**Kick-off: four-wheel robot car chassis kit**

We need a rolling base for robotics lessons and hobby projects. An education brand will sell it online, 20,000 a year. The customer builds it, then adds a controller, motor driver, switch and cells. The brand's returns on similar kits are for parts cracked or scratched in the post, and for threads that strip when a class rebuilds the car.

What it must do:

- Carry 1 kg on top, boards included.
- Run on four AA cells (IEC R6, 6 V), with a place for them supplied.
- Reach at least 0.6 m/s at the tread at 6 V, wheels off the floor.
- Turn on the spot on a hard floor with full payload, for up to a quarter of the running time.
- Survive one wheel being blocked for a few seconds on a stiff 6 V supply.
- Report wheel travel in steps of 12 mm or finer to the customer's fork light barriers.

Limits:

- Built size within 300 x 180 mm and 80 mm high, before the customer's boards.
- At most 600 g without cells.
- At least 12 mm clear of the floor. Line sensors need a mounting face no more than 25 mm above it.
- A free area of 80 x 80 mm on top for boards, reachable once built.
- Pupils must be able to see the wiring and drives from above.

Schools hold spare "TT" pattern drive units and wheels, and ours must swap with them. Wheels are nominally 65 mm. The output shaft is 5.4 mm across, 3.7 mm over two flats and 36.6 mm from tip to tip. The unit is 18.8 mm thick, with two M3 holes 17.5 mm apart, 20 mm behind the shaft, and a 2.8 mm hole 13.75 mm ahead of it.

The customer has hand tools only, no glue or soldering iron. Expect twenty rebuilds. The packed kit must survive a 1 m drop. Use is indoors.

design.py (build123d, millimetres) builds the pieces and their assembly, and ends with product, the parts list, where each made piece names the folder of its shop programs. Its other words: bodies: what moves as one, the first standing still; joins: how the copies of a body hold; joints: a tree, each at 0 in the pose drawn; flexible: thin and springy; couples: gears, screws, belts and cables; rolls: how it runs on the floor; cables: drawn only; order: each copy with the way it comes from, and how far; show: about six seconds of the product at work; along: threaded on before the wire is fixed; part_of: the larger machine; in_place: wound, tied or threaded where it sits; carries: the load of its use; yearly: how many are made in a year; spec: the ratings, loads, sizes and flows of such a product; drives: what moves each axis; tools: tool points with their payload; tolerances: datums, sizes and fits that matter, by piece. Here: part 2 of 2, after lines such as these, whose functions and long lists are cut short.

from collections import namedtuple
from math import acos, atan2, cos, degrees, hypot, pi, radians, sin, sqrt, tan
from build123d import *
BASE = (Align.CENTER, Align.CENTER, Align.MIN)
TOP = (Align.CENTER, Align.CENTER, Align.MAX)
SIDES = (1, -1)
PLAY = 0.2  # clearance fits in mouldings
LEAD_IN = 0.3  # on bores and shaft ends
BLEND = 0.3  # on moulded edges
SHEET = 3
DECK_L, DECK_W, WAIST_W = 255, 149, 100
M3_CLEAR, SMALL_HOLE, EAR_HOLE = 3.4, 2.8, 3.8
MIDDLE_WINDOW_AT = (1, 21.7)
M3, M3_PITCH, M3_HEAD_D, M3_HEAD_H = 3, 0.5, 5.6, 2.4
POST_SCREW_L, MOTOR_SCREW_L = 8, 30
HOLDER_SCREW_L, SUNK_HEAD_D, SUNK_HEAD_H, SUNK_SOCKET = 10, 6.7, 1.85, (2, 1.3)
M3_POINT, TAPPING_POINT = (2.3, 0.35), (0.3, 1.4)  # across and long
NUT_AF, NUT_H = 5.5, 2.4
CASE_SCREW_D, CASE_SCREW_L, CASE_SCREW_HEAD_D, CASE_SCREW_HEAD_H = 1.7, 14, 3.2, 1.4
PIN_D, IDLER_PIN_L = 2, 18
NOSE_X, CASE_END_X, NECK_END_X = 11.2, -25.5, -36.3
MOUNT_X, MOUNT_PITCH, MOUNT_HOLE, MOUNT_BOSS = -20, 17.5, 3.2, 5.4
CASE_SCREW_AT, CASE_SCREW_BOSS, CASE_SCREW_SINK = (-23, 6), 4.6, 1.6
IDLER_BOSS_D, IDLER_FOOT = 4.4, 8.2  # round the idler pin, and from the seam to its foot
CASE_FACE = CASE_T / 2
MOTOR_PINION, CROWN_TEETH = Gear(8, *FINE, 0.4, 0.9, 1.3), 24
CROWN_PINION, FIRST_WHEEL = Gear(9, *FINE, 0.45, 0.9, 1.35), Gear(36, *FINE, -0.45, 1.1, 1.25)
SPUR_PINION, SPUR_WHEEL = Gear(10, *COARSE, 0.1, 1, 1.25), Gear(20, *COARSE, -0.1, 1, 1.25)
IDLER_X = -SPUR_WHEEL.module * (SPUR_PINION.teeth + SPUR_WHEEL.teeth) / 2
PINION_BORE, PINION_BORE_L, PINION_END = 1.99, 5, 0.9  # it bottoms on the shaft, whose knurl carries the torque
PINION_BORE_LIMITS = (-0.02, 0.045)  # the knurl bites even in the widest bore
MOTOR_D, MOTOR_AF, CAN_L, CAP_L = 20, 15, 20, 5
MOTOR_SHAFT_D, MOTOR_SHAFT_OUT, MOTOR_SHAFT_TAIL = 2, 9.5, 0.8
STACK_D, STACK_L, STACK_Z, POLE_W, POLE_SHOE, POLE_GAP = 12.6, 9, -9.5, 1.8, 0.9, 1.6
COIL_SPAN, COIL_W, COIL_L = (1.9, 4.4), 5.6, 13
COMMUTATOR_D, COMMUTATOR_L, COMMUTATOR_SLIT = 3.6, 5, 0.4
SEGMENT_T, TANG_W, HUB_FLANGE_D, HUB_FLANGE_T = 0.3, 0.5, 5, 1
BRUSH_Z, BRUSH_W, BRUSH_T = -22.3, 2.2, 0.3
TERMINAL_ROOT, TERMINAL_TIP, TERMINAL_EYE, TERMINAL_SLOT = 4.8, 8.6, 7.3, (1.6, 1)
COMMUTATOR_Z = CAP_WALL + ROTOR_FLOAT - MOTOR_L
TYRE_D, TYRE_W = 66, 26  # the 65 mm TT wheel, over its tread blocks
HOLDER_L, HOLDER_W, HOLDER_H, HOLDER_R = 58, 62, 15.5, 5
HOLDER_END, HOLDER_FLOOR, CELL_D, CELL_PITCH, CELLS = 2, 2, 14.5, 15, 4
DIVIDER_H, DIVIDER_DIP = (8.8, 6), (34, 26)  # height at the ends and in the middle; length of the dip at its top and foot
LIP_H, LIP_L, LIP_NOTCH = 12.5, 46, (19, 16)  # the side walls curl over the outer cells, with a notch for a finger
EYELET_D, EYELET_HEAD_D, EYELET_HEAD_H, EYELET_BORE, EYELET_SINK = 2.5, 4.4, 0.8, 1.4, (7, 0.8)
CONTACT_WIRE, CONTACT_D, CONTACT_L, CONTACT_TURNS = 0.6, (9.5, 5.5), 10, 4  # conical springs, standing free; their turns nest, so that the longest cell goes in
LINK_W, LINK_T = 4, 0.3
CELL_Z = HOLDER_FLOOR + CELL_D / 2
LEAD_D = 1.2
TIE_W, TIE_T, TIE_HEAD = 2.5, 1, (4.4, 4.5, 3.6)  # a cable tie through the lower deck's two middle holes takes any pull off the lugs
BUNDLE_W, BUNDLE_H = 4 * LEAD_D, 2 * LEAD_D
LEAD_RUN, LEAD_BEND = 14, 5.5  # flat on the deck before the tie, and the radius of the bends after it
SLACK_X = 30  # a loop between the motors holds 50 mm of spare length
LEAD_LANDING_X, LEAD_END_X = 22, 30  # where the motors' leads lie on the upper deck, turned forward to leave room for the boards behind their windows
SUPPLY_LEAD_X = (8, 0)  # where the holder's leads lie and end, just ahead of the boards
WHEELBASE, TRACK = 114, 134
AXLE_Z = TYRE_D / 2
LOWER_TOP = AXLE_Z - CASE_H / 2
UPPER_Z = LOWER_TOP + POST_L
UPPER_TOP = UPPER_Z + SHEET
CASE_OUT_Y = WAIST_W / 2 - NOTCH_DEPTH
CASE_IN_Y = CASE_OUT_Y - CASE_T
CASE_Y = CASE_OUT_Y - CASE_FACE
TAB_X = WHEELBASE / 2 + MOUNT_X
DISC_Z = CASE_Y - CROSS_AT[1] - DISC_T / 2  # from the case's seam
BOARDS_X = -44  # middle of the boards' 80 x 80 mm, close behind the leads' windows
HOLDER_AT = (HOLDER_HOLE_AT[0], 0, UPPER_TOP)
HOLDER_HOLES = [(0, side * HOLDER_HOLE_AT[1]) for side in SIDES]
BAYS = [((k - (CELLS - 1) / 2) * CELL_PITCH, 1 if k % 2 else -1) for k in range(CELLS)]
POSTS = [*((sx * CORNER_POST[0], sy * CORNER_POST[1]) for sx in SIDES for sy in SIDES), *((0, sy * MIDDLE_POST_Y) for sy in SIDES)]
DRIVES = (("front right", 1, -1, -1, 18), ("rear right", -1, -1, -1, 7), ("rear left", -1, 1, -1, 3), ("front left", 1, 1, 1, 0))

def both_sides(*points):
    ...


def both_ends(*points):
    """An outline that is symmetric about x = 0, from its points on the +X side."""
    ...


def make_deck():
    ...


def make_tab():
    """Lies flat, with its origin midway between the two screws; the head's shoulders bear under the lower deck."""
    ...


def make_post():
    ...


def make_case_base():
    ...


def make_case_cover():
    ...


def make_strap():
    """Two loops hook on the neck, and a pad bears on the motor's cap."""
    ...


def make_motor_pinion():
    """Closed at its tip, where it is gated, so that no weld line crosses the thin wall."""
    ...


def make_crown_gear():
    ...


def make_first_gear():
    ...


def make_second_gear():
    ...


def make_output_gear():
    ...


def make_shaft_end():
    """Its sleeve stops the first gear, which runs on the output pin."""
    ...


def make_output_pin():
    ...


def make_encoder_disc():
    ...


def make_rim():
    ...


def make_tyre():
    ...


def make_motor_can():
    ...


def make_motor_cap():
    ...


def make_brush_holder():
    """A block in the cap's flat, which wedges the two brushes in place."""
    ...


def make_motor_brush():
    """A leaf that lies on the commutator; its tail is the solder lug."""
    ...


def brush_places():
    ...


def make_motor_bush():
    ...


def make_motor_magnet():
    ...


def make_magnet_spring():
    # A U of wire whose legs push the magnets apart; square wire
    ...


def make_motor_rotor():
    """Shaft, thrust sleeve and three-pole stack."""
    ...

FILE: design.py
def make_motor_coil():
    with BuildPart() as coil:
        with BuildSketch(Plane.YZ.offset(COIL_SPAN[0])):
            with Locations((0, STACK_Z)):
                RectangleRounded(COIL_W, COIL_L, (COIL_L - STACK_L) / 2)
                Rectangle(POLE_W, STACK_L, mode=Mode.SUBTRACT)
        extrude(amount=COIL_SPAN[1] - COIL_SPAN[0])
    return coil.part


def make_commutator_hub():
    """Insulates the three segments from each other and from the shaft."""
    with BuildPart() as hub:
        with Locations((0, 0, COMMUTATOR_Z + COMMUTATOR_L)):
            Cylinder(COMMUTATOR_D / 2 - SEGMENT_T, COMMUTATOR_L, align=TOP)
            Cylinder(HUB_FLANGE_D / 2, HUB_FLANGE_T, align=TOP)
            Hole(MOTOR_SHAFT_D / 2)
    return hub.part


def make_commutator():
    """One of three segments; its tang, on +X, joins the ends of the two coils between which it lies."""
    length, reach = COMMUTATOR_L - HUB_FLANGE_T, hypot(COIL_SPAN[0], COIL_W / 2)
    flange, coils = COMMUTATOR_Z + length, STACK_Z - STACK_L / 2
    with BuildPart() as segment:
        with BuildSketch(Plane.XZ):
            with Locations((COMMUTATOR_D / 2, COMMUTATOR_Z)):
                Rectangle(SEGMENT_T, length, align=(Align.MAX, Align.MIN))
        revolve(axis=Axis.Z, revolution_arc=60 - degrees(COMMUTATOR_SLIT / COMMUTATOR_D))
        mirror(about=Plane.XZ)
        with BuildSketch(Plane.XZ):
            root = COMMUTATOR_D / 2 - SEGMENT_T / 2
            Polygon((root, flange - SEGMENT_T), (reach, flange - SEGMENT_T), (reach, coils), (reach - SEGMENT_T, coils), (reach - SEGMENT_T, flange), (root, flange), align=None)
        extrude(amount=TANG_W / 2, both=True)
    return segment.part


# ---------------------------------------------------------------- bought: battery holder


def contact_place(y, end):
    """On the inside of an end wall, with Z pointing into the bay."""
    return Location(Plane((end * (HOLDER_L / 2 - HOLDER_END), y, CELL_Z), (0, -1, 0), (-end, 0, 0)))


def make_holder():
    inside = HOLDER_L - 2 * HOLDER_END
    with BuildPart() as holder:
        with BuildSketch(Plane.YZ) as section:
            Rectangle(HOLDER_W, HOLDER_H, align=(Align.CENTER, Align.MIN))
            fillet(section.vertices().group_by(Axis.Y)[-1], HOLDER_R)
        extrude(amount=HOLDER_L / 2, both=True)
        # four troughs, with dividers between them and lips outside
        with BuildSketch(Plane.YZ):
            with Locations(*((y, CELL_Z) for y, _ in BAYS)):
                Circle(CELL_D / 2)
            with Locations((0, DIVIDER_H[0])):
                Rectangle((CELLS - 1) * CELL_PITCH, HOLDER_H, align=(Align.CENTER, Align.MIN))
            with Locations((0, LIP_H)):
                Rectangle(HOLDER_W, HOLDER_H, align=(Align.CENTER, Align.MIN))
        extrude(amount=inside / 2, both=True, mode=Mode.SUBTRACT)
        with BuildSketch(Plane.XZ):
            Polygon(*both_ends((DIVIDER_DIP[1] / 2, DIVIDER_H[1]), (DIVIDER_DIP[0] / 2, DIVIDER_H[0])), align=None)
        extrude(amount=(CELLS - 1) * CELL_PITCH / 2, both=True, mode=Mode.SUBTRACT)
        with BuildSketch(Plane.XZ):
            Polygon(*both_ends((LIP_NOTCH[1] / 2, DIVIDER_H[0]), (LIP_NOTCH[0] / 2, LIP_H)), align=None)
            with Locations(*((side * (inside + LIP_L) / 4, LIP_H) for side in SIDES)):
                Rectangle((inside - LIP_L) / 2, LIP_H - CELL_Z)
        extrude(amount=HOLDER_W, both=True, mode=Mode.SUBTRACT)
        # a sunk hole for an eyelet at both ends of each bay
        with Locations(*(contact_place(y, end) * Pos(0, 0, -HOLDER_END) * Rot(180, 0, 0) for y, _ in BAYS for end in SIDES)):
            CounterBoreHole(EYELET_D / 2, EYELET_SINK[0] / 2, EYELET_SINK[1], HOLDER_END)
        with Locations(*(contact_place(y, end) for y, end in BAYS[1:])):
            add(make_holder_link(), mode=Mode.SUBTRACT)
        with Locations((0, 0, HOLDER_FLOOR)), Locations(*HOLDER_HOLES):
            CounterSinkHole(M3_CLEAR / 2, SUNK_HEAD_D / 2, HOLDER_FLOOR, 90)
    return holder.part


def make_holder_eyelet():
    """Its head is the plus contact, and its tail is rolled over outside the wall."""
    grip = HOLDER_END - EYELET_SINK[1]
    with BuildPart() as eyelet:
        Cylinder(EYELET_HEAD_D / 2, EYELET_HEAD_H, align=BASE)
        Cylinder(EYELET_D / 2, grip, align=TOP)
        with Locations((0, 0, -grip)):
            Cylinder(EYELET_HEAD_D / 2, EYELET_SINK[1], align=TOP)
        fillet([eyelet.edges().group_by(Axis.Z)[k][0] for k in (0, -1)], 2 * BLEND)
        Hole(EYELET_BORE / 2)
    return eyelet.part


def make_holder_spring():
    """The minus contact."""
    height, grip = CONTACT_L - CONTACT_WIRE, HOLDER_END - EYELET_SINK[1]
    with BuildPart() as spring:
        with BuildLine():
            coil = Helix(height / CONTACT_TURNS, height, CONTACT_D[0] / 2, (0, 0, 2 * CONTACT_WIRE / 3), cone_angle=degrees(atan2(CONTACT_D[1] - CONTACT_D[0], 2 * height)))
        with BuildSketch(Plane(coil @ 0, z_dir=coil % 0)):
            Circle(CONTACT_WIRE / 2)
        sweep(is_frenet=True)
        Cylinder(CONTACT_D[0] / 2 + CONTACT_WIRE, CONTACT_WIRE / 2, align=BASE)
        Cylinder(EYELET_D / 2, grip, align=TOP)
        with Locations((0, 0, -grip)):
            Cylinder(EYELET_HEAD_D / 2, EYELET_SINK[1], align=TOP)
        fillet(spring.edges().group_by(Axis.Z)[0], 2 * BLEND)
    return spring.part


def make_holder_link():
    """A strip let into the wall, riveted under a spring's foot and under the next bay's eyelet."""
    with BuildPart() as link:
        with BuildSketch():
            with Locations((CELL_PITCH / 2, 0)):
                SlotCenterToCenter(CELL_PITCH, LINK_W)
        extrude(amount=-LINK_T)
        with Locations((0, 0), (CELL_PITCH, 0)):
            Hole(EYELET_D / 2)
    return link.part


# ---------------------------------------------------------------- bought: fasteners


def pan_screw(diameter, length, head_d, head_h, point):
    with BuildPart() as screw:
        with BuildSketch(Plane.XZ):
            with BuildLine():
                Polyline((head_d / 4, head_h), (0, head_h), (0, -length), (point[0] / 2, -length), (diameter / 2, point[1] - length), (diameter / 2, 0), (head_d / 2, 0), (head_d / 2, 0.4 * head_h))
                TangentArc((head_d / 2, 0.4 * head_h), (head_d / 4, head_h), tangent=(0, 1))
            make_face()
        revolve(axis=Axis.Z)
        # cross recess
        for plane in (Plane.XZ, Plane.YZ):
            with BuildSketch(plane):
                Polygon((-0.3 * head_d, head_h), (-0.08 * head_d, 0.25 * head_h), (0.08 * head_d, 0.25 * head_h), (0.3 * head_d, head_h), align=None)
            extrude(amount=0.06 * head_d, both=True, mode=Mode.SUBTRACT)
    return screw.part


def make_post_screw():
    return pan_screw(M3, POST_SCREW_L, M3_HEAD_D, M3_HEAD_H, M3_POINT)


def make_motor_screw():
    return pan_screw(M3, MOTOR_SCREW_L, M3_HEAD_D, M3_HEAD_H, M3_POINT)


def make_case_screw():
    return pan_screw(CASE_SCREW_D, CASE_SCREW_L, CASE_SCREW_HEAD_D, CASE_SCREW_HEAD_H, TAPPING_POINT)


def make_holder_screw():
    across, depth = SUNK_SOCKET
    with BuildPart() as screw:
        Cylinder(M3 / 2, HOLDER_SCREW_L, align=TOP)
        chamfer(screw.edges().group_by(Axis.Z)[0], LEAD_IN)
        Cone(M3 / 2, SUNK_HEAD_D / 2, SUNK_HEAD_H, align=TOP)
        with BuildSketch():
            RegularPolygon(across / 2, 6, major_radius=False)
        extrude(amount=-depth, mode=Mode.SUBTRACT)
    return screw.part


def make_nut():
    with BuildPart() as nut:
        Cylinder(NUT_AF / sqrt(3), NUT_H, align=BASE)
        chamfer(nut.edges().filter_by(GeomType.CIRCLE), LEAD_IN)
        with BuildSketch():
            RegularPolygon(NUT_AF / 2, 6, major_radius=False)
        extrude(amount=NUT_H, mode=Mode.INTERSECT)
        Hole(M3 / 2)
    return nut.part


def make_idler_pin():
    with BuildPart() as pin:
        Cylinder(PIN_D / 2, IDLER_PIN_L, align=BASE)
        chamfer(pin.edges().filter_by(GeomType.CIRCLE), PLAY)
    return pin.part


def make_cable_tie():
    """Drawn tight round the leads and the deck between its holes, with its tail cut off; z = 0 is the deck's top."""
    with BuildPart() as tie:
        with BuildSketch(Plane.XZ):
            with Locations((0, (BUNDLE_H - SHEET) / 2)):
                RectangleRounded(BUNDLE_W + 2 * TIE_T, BUNDLE_H + SHEET + 2 * TIE_T, TIE_T)
                Rectangle(BUNDLE_W, BUNDLE_H + SHEET, mode=Mode.SUBTRACT)
        extrude(amount=TIE_W / 2, both=True)
        with Locations((BUNDLE_W / 2, 0, 0)):
            Box(*TIE_HEAD, align=(Align.MIN, Align.CENTER, Align.MIN))
    return tie.part


# ---------------------------------------------------------------- places


class Drive:
    """Where the pieces of one corner stand, with their teeth in mesh."""

    def __init__(self, number, name, end, side, cover, spoke_angle):
        self.number, self.name, self.end, self.side, self.cover = number, name, end, side, cover
        x = end * WHEELBASE / 2
        self.plane = Plane((x, side * CASE_Y, AXLE_Z), (end, 0, 0), (0, cover, 0))
        spoke = Vector(cos(radians(spoke_angle)), 0, sin(radians(spoke_angle)))
        output = degrees(atan2(spoke.dot(self.plane.y_dir), spoke.dot(self.plane.x_dir)))
        second = (180 - SPUR_WHEEL.teeth * (output - 180)) / SPUR_PINION.teeth
        first = 180 + (180 - SPUR_WHEEL.teeth * second) / SPUR_PINION.teeth
        crown = (180 - FIRST_WHEEL.teeth * (first - 180)) / CROWN_PINION.teeth
        rotor = 270 + (180 - CROWN_TEETH * (crown - 180)) / MOTOR_PINION.teeth
        self.case = Location(self.plane)
        self.idler = self.case * Pos(IDLER_X, 0, 0)
        self.output, self.first = (self.case * Rot(0, 0, angle) for angle in (output, first))
        self.second, self.crown = (self.idler * Rot(0, 0, angle) for angle in (second, crown))
        self.motor = self.case * Location(Plane.YZ.offset(CASE_END_X))
        self.rotor = self.motor * Rot(0, 0, rotor)
        self.wheel = Location(Plane((x, side * TRACK / 2, AXLE_Z), spoke, (0, side, 0)))
        self.disc = Location(Plane((x, side * (CASE_Y - DISC_Z), AXLE_Z), spoke, (0, -side, 0)))
        self.inner_tab = self.upright(CASE_IN_Y, -side)
        self.outer_tab = self.upright(CASE_OUT_Y, side)
        self.screws = [self.outer_tab * Pos(0, level * MOUNT_PITCH / 2, SHEET) for level in (-1, 1)]
        self.nuts = [self.inner_tab * Pos(0, level * MOUNT_PITCH / 2, SHEET) for level in (-1, 1)]

    def upright(self, y, facing):
        return Location(Plane((self.end * TAB_X, self.side * y, AXLE_Z), (-facing, 0, 0), (0, facing, 0)))

    def one(self, piece):
        return f"{piece}-{self.number}"

    def several(self, piece, count=2):
        return [f"{piece}-{count * (self.number - 1) + k + 1}" for k in range(count)]


drives = [Drive(number, *row) for number, row in enumerate(DRIVES, 1)]
OVER = Rot(180, 0, 0)
holder_place = Pos(HOLDER_AT)
holder_screws = [holder_place * Pos(x, y, HOLDER_FLOOR) for x, y in HOLDER_HOLES]
minus_contacts = [holder_place * contact_place(y, end) for y, end in BAYS]
plus_contacts = [holder_place * contact_place(y, -end) for y, end in BAYS]

if __name__ == "__main__":
    deck, tab, post, rim, tyre, disc = make_deck(), make_tab(), make_post(), make_rim(), make_tyre(), make_encoder_disc()
    case_base, case_cover, strap = make_case_base(), make_case_cover(), make_strap()
    pinion, crown_gear, first_gear, second_gear = make_motor_pinion(), make_crown_gear(), make_first_gear(), make_second_gear()
    output_gear, shaft_end, output_pin, idler_pin = make_output_gear(), make_shaft_end(), make_output_pin(), make_idler_pin()
    can, cap, brush, bush, magnet, spring = make_motor_can(), make_motor_cap(), make_motor_brush(), make_motor_bush(), make_motor_magnet(), make_magnet_spring()
    rotor, coil, commutator, commutator_hub, brush_holder = make_motor_rotor(), make_motor_coil(), make_commutator(), make_commutator_hub(), make_brush_holder()
    holder, eyelet, holder_spring, holder_link = make_holder(), make_holder_eyelet(), make_holder_spring(), make_holder_link()
    post_screw, motor_screw, case_screw, holder_screw, nut = make_post_screw(), make_motor_screw(), make_case_screw(), make_holder_screw(), make_nut()

    assembly = Compound(children=[
        Pos(0, 0, LOWER_TOP - SHEET) * deck,  # Deck-1
        Pos(0, 0, UPPER_Z) * deck,  # Deck-2
        *[Pos(x, y, LOWER_TOP) * post for x, y in POSTS],  # Post
        *[Pos(x, y, LOWER_TOP - SHEET) * OVER * post_screw for x, y in POSTS],  # Post screw
        *[Pos(x, y, UPPER_TOP) * post_screw for x, y in POSTS],  # Post screw
        *[place * tab for d in drives for place in (d.inner_tab, d.outer_tab)],  # T-tab
        *[place * motor_screw for d in drives for place in d.screws],  # Motor screw
        *[place * nut for d in drives for place in d.nuts],  # Nut
        *[d.case * OVER * case_base for d in drives],  # Case base
        *[d.case * case_cover for d in drives],  # Case cover
        *[d.case * Pos(x, y, CASE_FACE - CASE_SCREW_SINK) * case_screw for d in drives for x, y in both_sides(CASE_SCREW_AT)],  # Case screw
        *[d.case * strap for d in drives],  # Motor strap
        *[d.idler * Pos(0, 0, -IDLER_FOOT) * idler_pin for d in drives],  # Idler pin
        *[d.rotor * Pos(0, 0, MOTOR_SHAFT_OUT - PINION_BORE_L) * pinion for d in drives],  # Motor pinion
        *[d.crown * crown_gear for d in drives],  # Crown gear
        *[d.first * first_gear for d in drives],  # First gear
        *[d.second * second_gear for d in drives],  # Second gear
        *[d.output * output_gear for d in drives],  # Output gear
        *[d.output * OVER * shaft_end for d in drives],  # Shaft end
        *[d.output * output_pin for d in drives],  # Output pin
        *[d.motor * can for d in drives],  # Motor can
        *[d.motor * cap for d in drives],  # Motor cap
        *[d.motor * bush for d in drives],  # Motor bush
        *[d.motor * place * brush for d in drives for place in brush_places()],  # Motor brush
        *[d.motor * brush_holder for d in drives],  # Brush holder
        *[d.motor * Rot(0, 0, turn) * magnet for d in drives for turn in (0, 180)],  # Motor magnet
        *[d.motor * spring for d in drives],  # Magnet spring
        *[d.rotor * rotor for d in drives],  # Motor rotor
        *[d.rotor * Rot(0, 0, turn) * coil for d in drives for turn in (0, 120, 240)],  # Motor coil
        *[d.rotor * commutator_hub for d in drives],  # Commutator hub
        *[d.rotor * Rot(0, 0, turn) * commutator for d in drives for turn in (60, 180, 300)],  # Commutator
        *[d.disc * disc for d in drives],  # Encoder disc
        *[d.wheel * rim for d in drives],  # Rim
        *[d.wheel * tyre for d in drives],  # Tyre
        holder_place * holder,  # Battery holder-1
        *[place * eyelet for place in plus_contacts],  # Holder eyelet
        *[place * holder_spring for place in minus_contacts],  # Holder spring
        *[place * holder_link for place in minus_contacts[1:]],  # Holder link
        *[place * holder_screw for place in holder_screws],  # Holder screw
        *[place * Pos(0, 0, -HOLDER_FLOOR - SHEET) * OVER * nut for place in holder_screws],  # Nut
        Pos(0, 0, LOWER_TOP) * make_cable_tie(),  # Cable tie-1
    ])


# ---------------------------------------------------------------- product

MOTOR = "size 130 brushed DC motor, 3 to 6 V, 9600 rpm, 1.5 A stalled, knurled shaft end"
HOLDER = "battery holder for 4 AA cells, 6 V, with leads"
WHEEL_RPM = 200  # unloaded at 6 V
# N m at the wheel, 0.16 for each ampere over the idle 0.2: without a rest at 0.45 A; all four stalled on AA cells at 0.95 A; blocked on a stiff 6 V at 1.5 A.
# Turning on the spot with the full payload takes 0.08 (0.7 A), which the motors bear for a minute in three.
RATED_TORQUE, PEAK_TORQUE, BLOCKED_TORQUE = 0.04, 0.118, 0.21
UP, DOWN, ACROSS, AHEAD, BACK = [0, 0, 1], [0, 0, -1], [0, 1, 0], [1, 0, 0], [-1, 0, 0]
LEAD_COLOURS = ("red plastic", "black plastic")


def made(folder, material, finish, **more):
    return {"folder": folder, "material": material, "finish": finish, **more}


def motor_part(material, finish, grams):
    return {"bought": MOTOR, "material": material, "finish": finish, "grams": grams}


def holder_part(material, finish, grams):
    return {"bought": HOLDER, "material": material, "finish": finish, "grams": grams}


def stator(d):
    return [*map(d.one, ("Motor can", "Motor cap", "Brush holder", "Motor bush", "Magnet spring")), *d.several("Motor brush"), *d.several("Motor magnet")]


def armature(d):
    return [d.one("Motor rotor"), d.one("Commutator hub"), *d.several("Commutator", 3), *d.several("Motor coil", 3)]


def bodies(d):
    return {
        f"{d.name} wheel": [*map(d.one, ("Output gear", "Output pin", "Shaft end", "Encoder disc", "Rim", "Tyre"))],
        f"{d.name} second gear": [d.one("Second gear")],
        f"{d.name} first gear": [d.one("First gear")],
        f"{d.name} crown gear": [d.one("Crown gear")],
        f"{d.name} rotor": [*armature(d), d.one("Motor pinion")],
    }


def joins(d):
    wheel_end, disc_end = ("Output gear", "Shaft end")[::d.cover * d.side]
    pressed = (("Output pin", "Output gear"), ("Output pin", "Shaft end"), ("Motor pinion", "Motor rotor"), ("Rim", wheel_end), ("Encoder disc", disc_end), ("Tyre", "Rim"), ("Case base", "Case cover"))
    return [*([d.one(a), d.one(b), "press"] for a, b in pressed), *([d.one("Motor strap"), d.one(half), "snap"] for half in ("Case base", "Case cover"))]


def joints(d):
    axes = (("wheel", d.case, ACROSS), ("second gear", d.idler, ACROSS), ("first gear", d.case, ACROSS), ("crown gear", d.idler, ACROSS), ("rotor", d.motor, [d.end * d.cover, 0, 0]))
    return [{"name": f"{d.name} {body}", "type": "hinge", "on": "chassis", "moves": f"{d.name} {body}", "at": list(place.position), "axis": axis} for body, place, axis in axes]


def couples(d):
    meshes = (("second gear", "wheel", SPUR_WHEEL.teeth / SPUR_PINION.teeth, "Second gear", "Output gear"), ("first gear", "second gear", SPUR_WHEEL.teeth / SPUR_PINION.teeth, "First gear", "Second gear"),
              ("crown gear", "first gear", FIRST_WHEEL.teeth / CROWN_PINION.teeth, "Crown gear", "First gear"), ("rotor", "crown gear", CROWN_TEETH / MOTOR_PINION.teeth, "Motor pinion", "Crown gear"))
    return [{"follows": f"{d.name} {fast}", "drive": f"{d.name} {slow}", "ratio": -ratio, "between": [d.one(a), d.one(b)]} for fast, slow, ratio, a, b in meshes]


def cable(colour, way):
    return {"d": LEAD_D, "finish": colour, "through": [["chassis", at, heading] for at, heading in way]}


def bundle_way(side):
    """The middle of one side's four leads: under the tie, round the loop of slack, and up through the upper deck's middle window on the far side. Z runs along them."""
    lane, low, loop = BUNDLE_W / 4, LOWER_TOP + BUNDLE_H / 2, -TIE_W - LEAD_BEND
    under = [Plane((lane, y, low), (1, 0, 0), (0, -1, 0)) for y in (LEAD_RUN, -TIE_W)]
    onward = [((lane + LEAD_BEND, loop, low), AHEAD), ((SLACK_X, loop, low), AHEAD), ((SLACK_X + LEAD_BEND, loop, low + LEAD_BEND), UP), ((SLACK_X, loop, low + 2 * LEAD_BEND), BACK),
              *(((lane, -MIDDLE_WINDOW_AT[1], z), UP) for z in (UPPER_Z, UPPER_TOP))]
    return [Plane(Rot(0, 0, 90 - 90 * side) * plane.location) for plane in (*under, *(Plane(at, ACROSS, heading) for at, heading in onward))]


def leads(d):
    """From the lugs into the bundle, and from its end side by side along the upper deck.
    Front and rear motors face opposite ways, so red is on the upper lug in front and on the lower behind: the same colour on plus then turns all wheels the same way."""
    cables, inward, lying = [], [0, -d.side, 0], UPPER_TOP + LEAD_D / 2
    x, y = d.end * (WHEELBASE / 2 + CASE_END_X + BRUSH_Z), d.side * CASE_Y - d.cover * (MOTOR_AF / 2 + BRUSH_T)
    for pole, colour in zip(SIDES, LEAD_COLOURS):
        z = AXLE_Z + pole * d.end * TERMINAL_EYE
        across, layer = d.end * d.side * LEAD_D / 2, pole * d.end * LEAD_D / 2
        track = d.side * (2 * across + layer - MIDDLE_WINDOW_AT[1])
        way = [([x, y, z], [0, -d.cover, 0])]
        if d.cover != d.side:  # the lugs face outward: round the motor's tail
            way += [([x / 2, y + d.side * abs(x) / 2, z], [-d.end, 0, 0]), ([0, y, z], inward), ([0, d.side * CASE_IN_Y, z], inward)]
        way += [(list(plane.from_local_coords((across, layer, 0))), list(plane.z_dir)) for plane in bundle_way(d.side)]
        way += [([d.side * (BUNDLE_W / 4 - layer) + LEAD_BEND, track, UPPER_TOP + LEAD_BEND + d.side * layer], AHEAD), ([LEAD_LANDING_X, track, lying], AHEAD), ([LEAD_END_X, track, lying], AHEAD)]
        cables.append(cable(colour, way))
    return cables


def supply_leads():
    """From the holder's last eyelet and first spring down to the upper deck, and back along its middle."""
    ends = [(place * Pos(0, 0, EYELET_SINK[1] - HOLDER_END)).position for place in (plus_contacts[-1], minus_contacts[0])]
    return [cable(colour, [(list(end), BACK), *(([x, HOLDER_AT[1] + pole * LEAD_D / 2, UPPER_TOP + LEAD_D / 2], BACK) for x in SUPPLY_LEAD_X)])
            for pole, colour, end in zip(SIDES, LEAD_COLOURS, ends)]


def step(copies, way=None, travel=20):
    copies = [copies] if isinstance(copies, str) else list(copies)
    return {"put": copies, "from": list(way), "travel": travel} if way else {"put": copies}


def gearmotor_steps(d):
    top, tail, outward = [0, d.cover, 0], [-d.end, 0, 0], [0, d.side, 0]
    return [
        {"group": f"{d.name} shaft", "steps": [step(d.one("Shaft end")), step(d.one("Output pin"), top)]},
        {"group": f"{d.name} motor", "steps": [step(stator(d) + armature(d)), step(d.one("Motor pinion"), [d.end, 0, 0], 10)]},
        {"group": f"{d.name} gearmotor", "steps": [
            step(d.one("Case base")),
            step(d.one("Idler pin"), top),
            step(f"@{d.name} shaft", top, 35),
            *(step(d.one(piece), top, 25) for piece in ("Crown gear", "First gear", "Second gear", "Output gear", "Case cover")),
            step(d.several("Case screw"), top),
            step(f"@{d.name} motor", tail, 25),
            step(d.one("Motor strap"), tail, 30),
            step(d.one("Encoder disc"), [0, -d.side, 0], 10)]},
        {"group": f"{d.name} road wheel", "steps": [step(d.one("Rim")), step(d.one("Tyre"), outward, 30)]},
    ]


def mounting_steps(d):
    outward, inward = [0, d.side, 0], [0, -d.side, 0]
    inner, outer = d.several("T-tab")
    steps = [step(inner, DOWN, 35), step(f"@{d.name} gearmotor", UP, 30), step(outer, outward, 10)]
    for screw, nut in zip(d.several("Motor screw"), d.several("Nut")):
        steps += [step(screw, outward, 35), step(nut, inward, 8)]
    return steps


def holder_steps():
    parts = [f"{piece}-{k + 1}" for piece, count in (("Battery holder", 1), ("Holder eyelet", CELLS), ("Holder spring", CELLS), ("Holder link", CELLS - 1)) for k in range(count)]
    screws = range(1, len(HOLDER_HOLES) + 1)
    return [step(parts, UP), step((f"Holder screw-{k}" for k in screws), UP, 25), step((f"Nut-{2 * len(drives) + k}" for k in screws), DOWN, 8)]


product = {
    "name": "Four-wheel-drive acrylic robot car chassis",
    "yearly": 20000,
    "part_of": "hobby robot whose builder adds controller, motor driver, switch and cells",
    "pieces": {
        "Deck": made("deck", "acrylic", "clear"),
        "T-tab": made("t_tab", "acrylic", "clear"),
        "Post": made("post", "brass C360", "brass"),
        "Case base": made("case_base", "ABS", "#f7dc0a plastic"),
        "Case cover": made("case_cover", "ABS", "#f7dc0a plastic"),
        "Motor strap": made("motor_strap", "TPU", "clear"),
        "Motor pinion": made("motor_pinion", "acetal (POM)", "white plastic"),
        "Crown gear": made("crown_gear", "acetal (POM)", "white plastic"),
        "First gear": made("first_gear", "acetal (POM)", "white plastic"),
        "Second gear": made("second_gear", "acetal (POM)", "white plastic"),
        "Output gear": made("output_gear", "acetal (POM)", "white plastic"),
        "Shaft end": made("shaft_end", "acetal (POM)", "white plastic"),
        "Output pin": made("output_pin", "bolt steel 23MnB4", "steel"),
        "Encoder disc": made("encoder_disc", "ABS", "black plastic"),
        "Rim": made("rim", "ABS", "#ffd60a plastic"),
        "Tyre": made("tyre", "rubber NR", "black rubber"),
        "Post screw": {"bought": f"ISO7045 M3x{POST_SCREW_L}", "finish": "zinc steel"},
        "Motor screw": {"bought": f"ISO7045 M3x{MOTOR_SCREW_L}", "finish": "zinc steel"},
        "Holder screw": {"bought": f"ISO10642 M3x{HOLDER_SCREW_L}", "finish": "zinc steel"},
        "Nut": {"bought": "ISO4032 M3", "finish": "zinc steel"},
        "Case screw": {"bought": f"TAPPING {CASE_SCREW_D}x{CASE_SCREW_L}", "finish": "zinc steel"},
        "Idler pin": {"bought": f"ISO2338 {PIN_D}x{IDLER_PIN_L}"},
        "Motor can": motor_part("steel DC01", "zinc steel", 5.5),
        "Motor cap": motor_part("PA6", "black plastic", 0.9),
        "Motor bush": motor_part("sintered bronze", "bronze", 0.2),
        "Motor brush": motor_part("phosphor bronze", "copper", 0.1),
        "Motor magnet": motor_part("ferrite", "dark grey paint", 2),
        "Magnet spring": motor_part("spring steel", "steel", 0.1),
        "Motor rotor": motor_part("steel", "steel", 4.5),
        "Motor coil": motor_part("copper", "copper", 0.6),
        "Commutator": motor_part("copper", "copper", 0.05),
        "Commutator hub": motor_part("PA6", "white plastic", 0.05),
        "Brush holder": motor_part("PA6", "#b59a62 plastic", 0.05),
        "Battery holder": holder_part("PP", "black plastic", 14),
        "Holder eyelet": holder_part("brass C260", "brass", 0.15),
        "Holder spring": holder_part("spring steel", "nickel", 0.45),
        "Holder link": holder_part("steel", "nickel", 0.15),
        "Cable tie": {"bought": "cable tie 2.5 x 100", "material": "PA6", "finish": "white plastic", "grams": 0.1, "flexible": True},
    },
    "tolerances": {"Motor pinion": {"features": [{"at": [0, 0, PINION_BORE_L / 2], "size": list(PINION_BORE_LIMITS)}]}},
    "bodies": {"chassis": ["Deck-1"], **{name: copies for d in drives for name, copies in bodies(d).items()}},
    "joins": [*(join for d in drives for join in joins(d)), ["Cable tie-1", "Deck-1", "tie"]],
    "joints": [joint for d in drives for joint in joints(d)],
    "couples": [couple for d in drives for couple in couples(d)],
    "drives": [{"joint": f"{d.name} wheel", "by": [d.one("Motor can"), d.one("Motor rotor")], "rated": RATED_TORQUE, "peak": PEAK_TORQUE, "speed": 6 * WHEEL_RPM, "brake": False} for d in drives],
    "rolls": {"along": [1, 0, 0], "wheels": [[f"{d.name} wheel", d.one("Tyre")] for d in drives]},
    "tools": [{"on": "Deck-2", "at": [BOARDS_X, 0, UPPER_TOP], "payload_kg": 1}],
    "carries": [{"on": ["Deck-2"], "newtons": 10}],
    # One rail: 6 V from four AA cells in the holder, on its red and black 24 AWG leads; 0.8 A idle, 3.8 A with all wheels stalled.
    # The builder's switch and dual H-bridge go on the rear half of the upper deck. The holder's two leads end just ahead of them. The motors' eight end 34 mm ahead, and the builder turns them back; the circuit is open there.
    # Left channel: motors 3 and 4. Right channel: motors 1 and 2. Each motor has a red and a black 26 AWG lead, for 1.5 A, which draws out 90 mm above the deck.
    # The discs are read by the builder's fork light barriers, which stand in the cross openings.
    "cables": [*(lead for d in drives for lead in leads(d)), *supply_leads()],
    "order": [
        *(group for d in drives for group in gearmotor_steps(d)),
        {"group": "upper deck", "steps": [step("Deck-2"), *holder_steps()]},
        step("Deck-1"),
        *(one for d in drives for one in mounting_steps(d)),
        {"put": ["Cable tie-1"], "in_place": "tied"},
        step((f"Post-{k + 1}" for k in range(len(POSTS))), UP),
        step((f"Post screw-{k + 1}" for k in range(len(POSTS))), DOWN, 10),
        step("@upper deck", UP),
        step((f"Post screw-{len(POSTS) + k + 1}" for k in range(len(POSTS))), UP, 10),
        *(step(f"@{d.name} road wheel", [0, d.side, 0], 30) for d in drives),
    ],
    "show": [{"move": {"roll": 250}, "seconds": 2}, {"move": {"roll": -120}, "seconds": 2.5}, {"move": {"roll": 0}, "seconds": 1.5}],
    "spec": {"size": [DECK_L, TRACK + TYRE_W, UPPER_TOP + HOLDER_H], "grams": 527, "volts": 6,
             "loads": [{"joint": f"{d.name} wheel", "newton_metres": BLOCKED_TORQUE} for d in drives]},
}
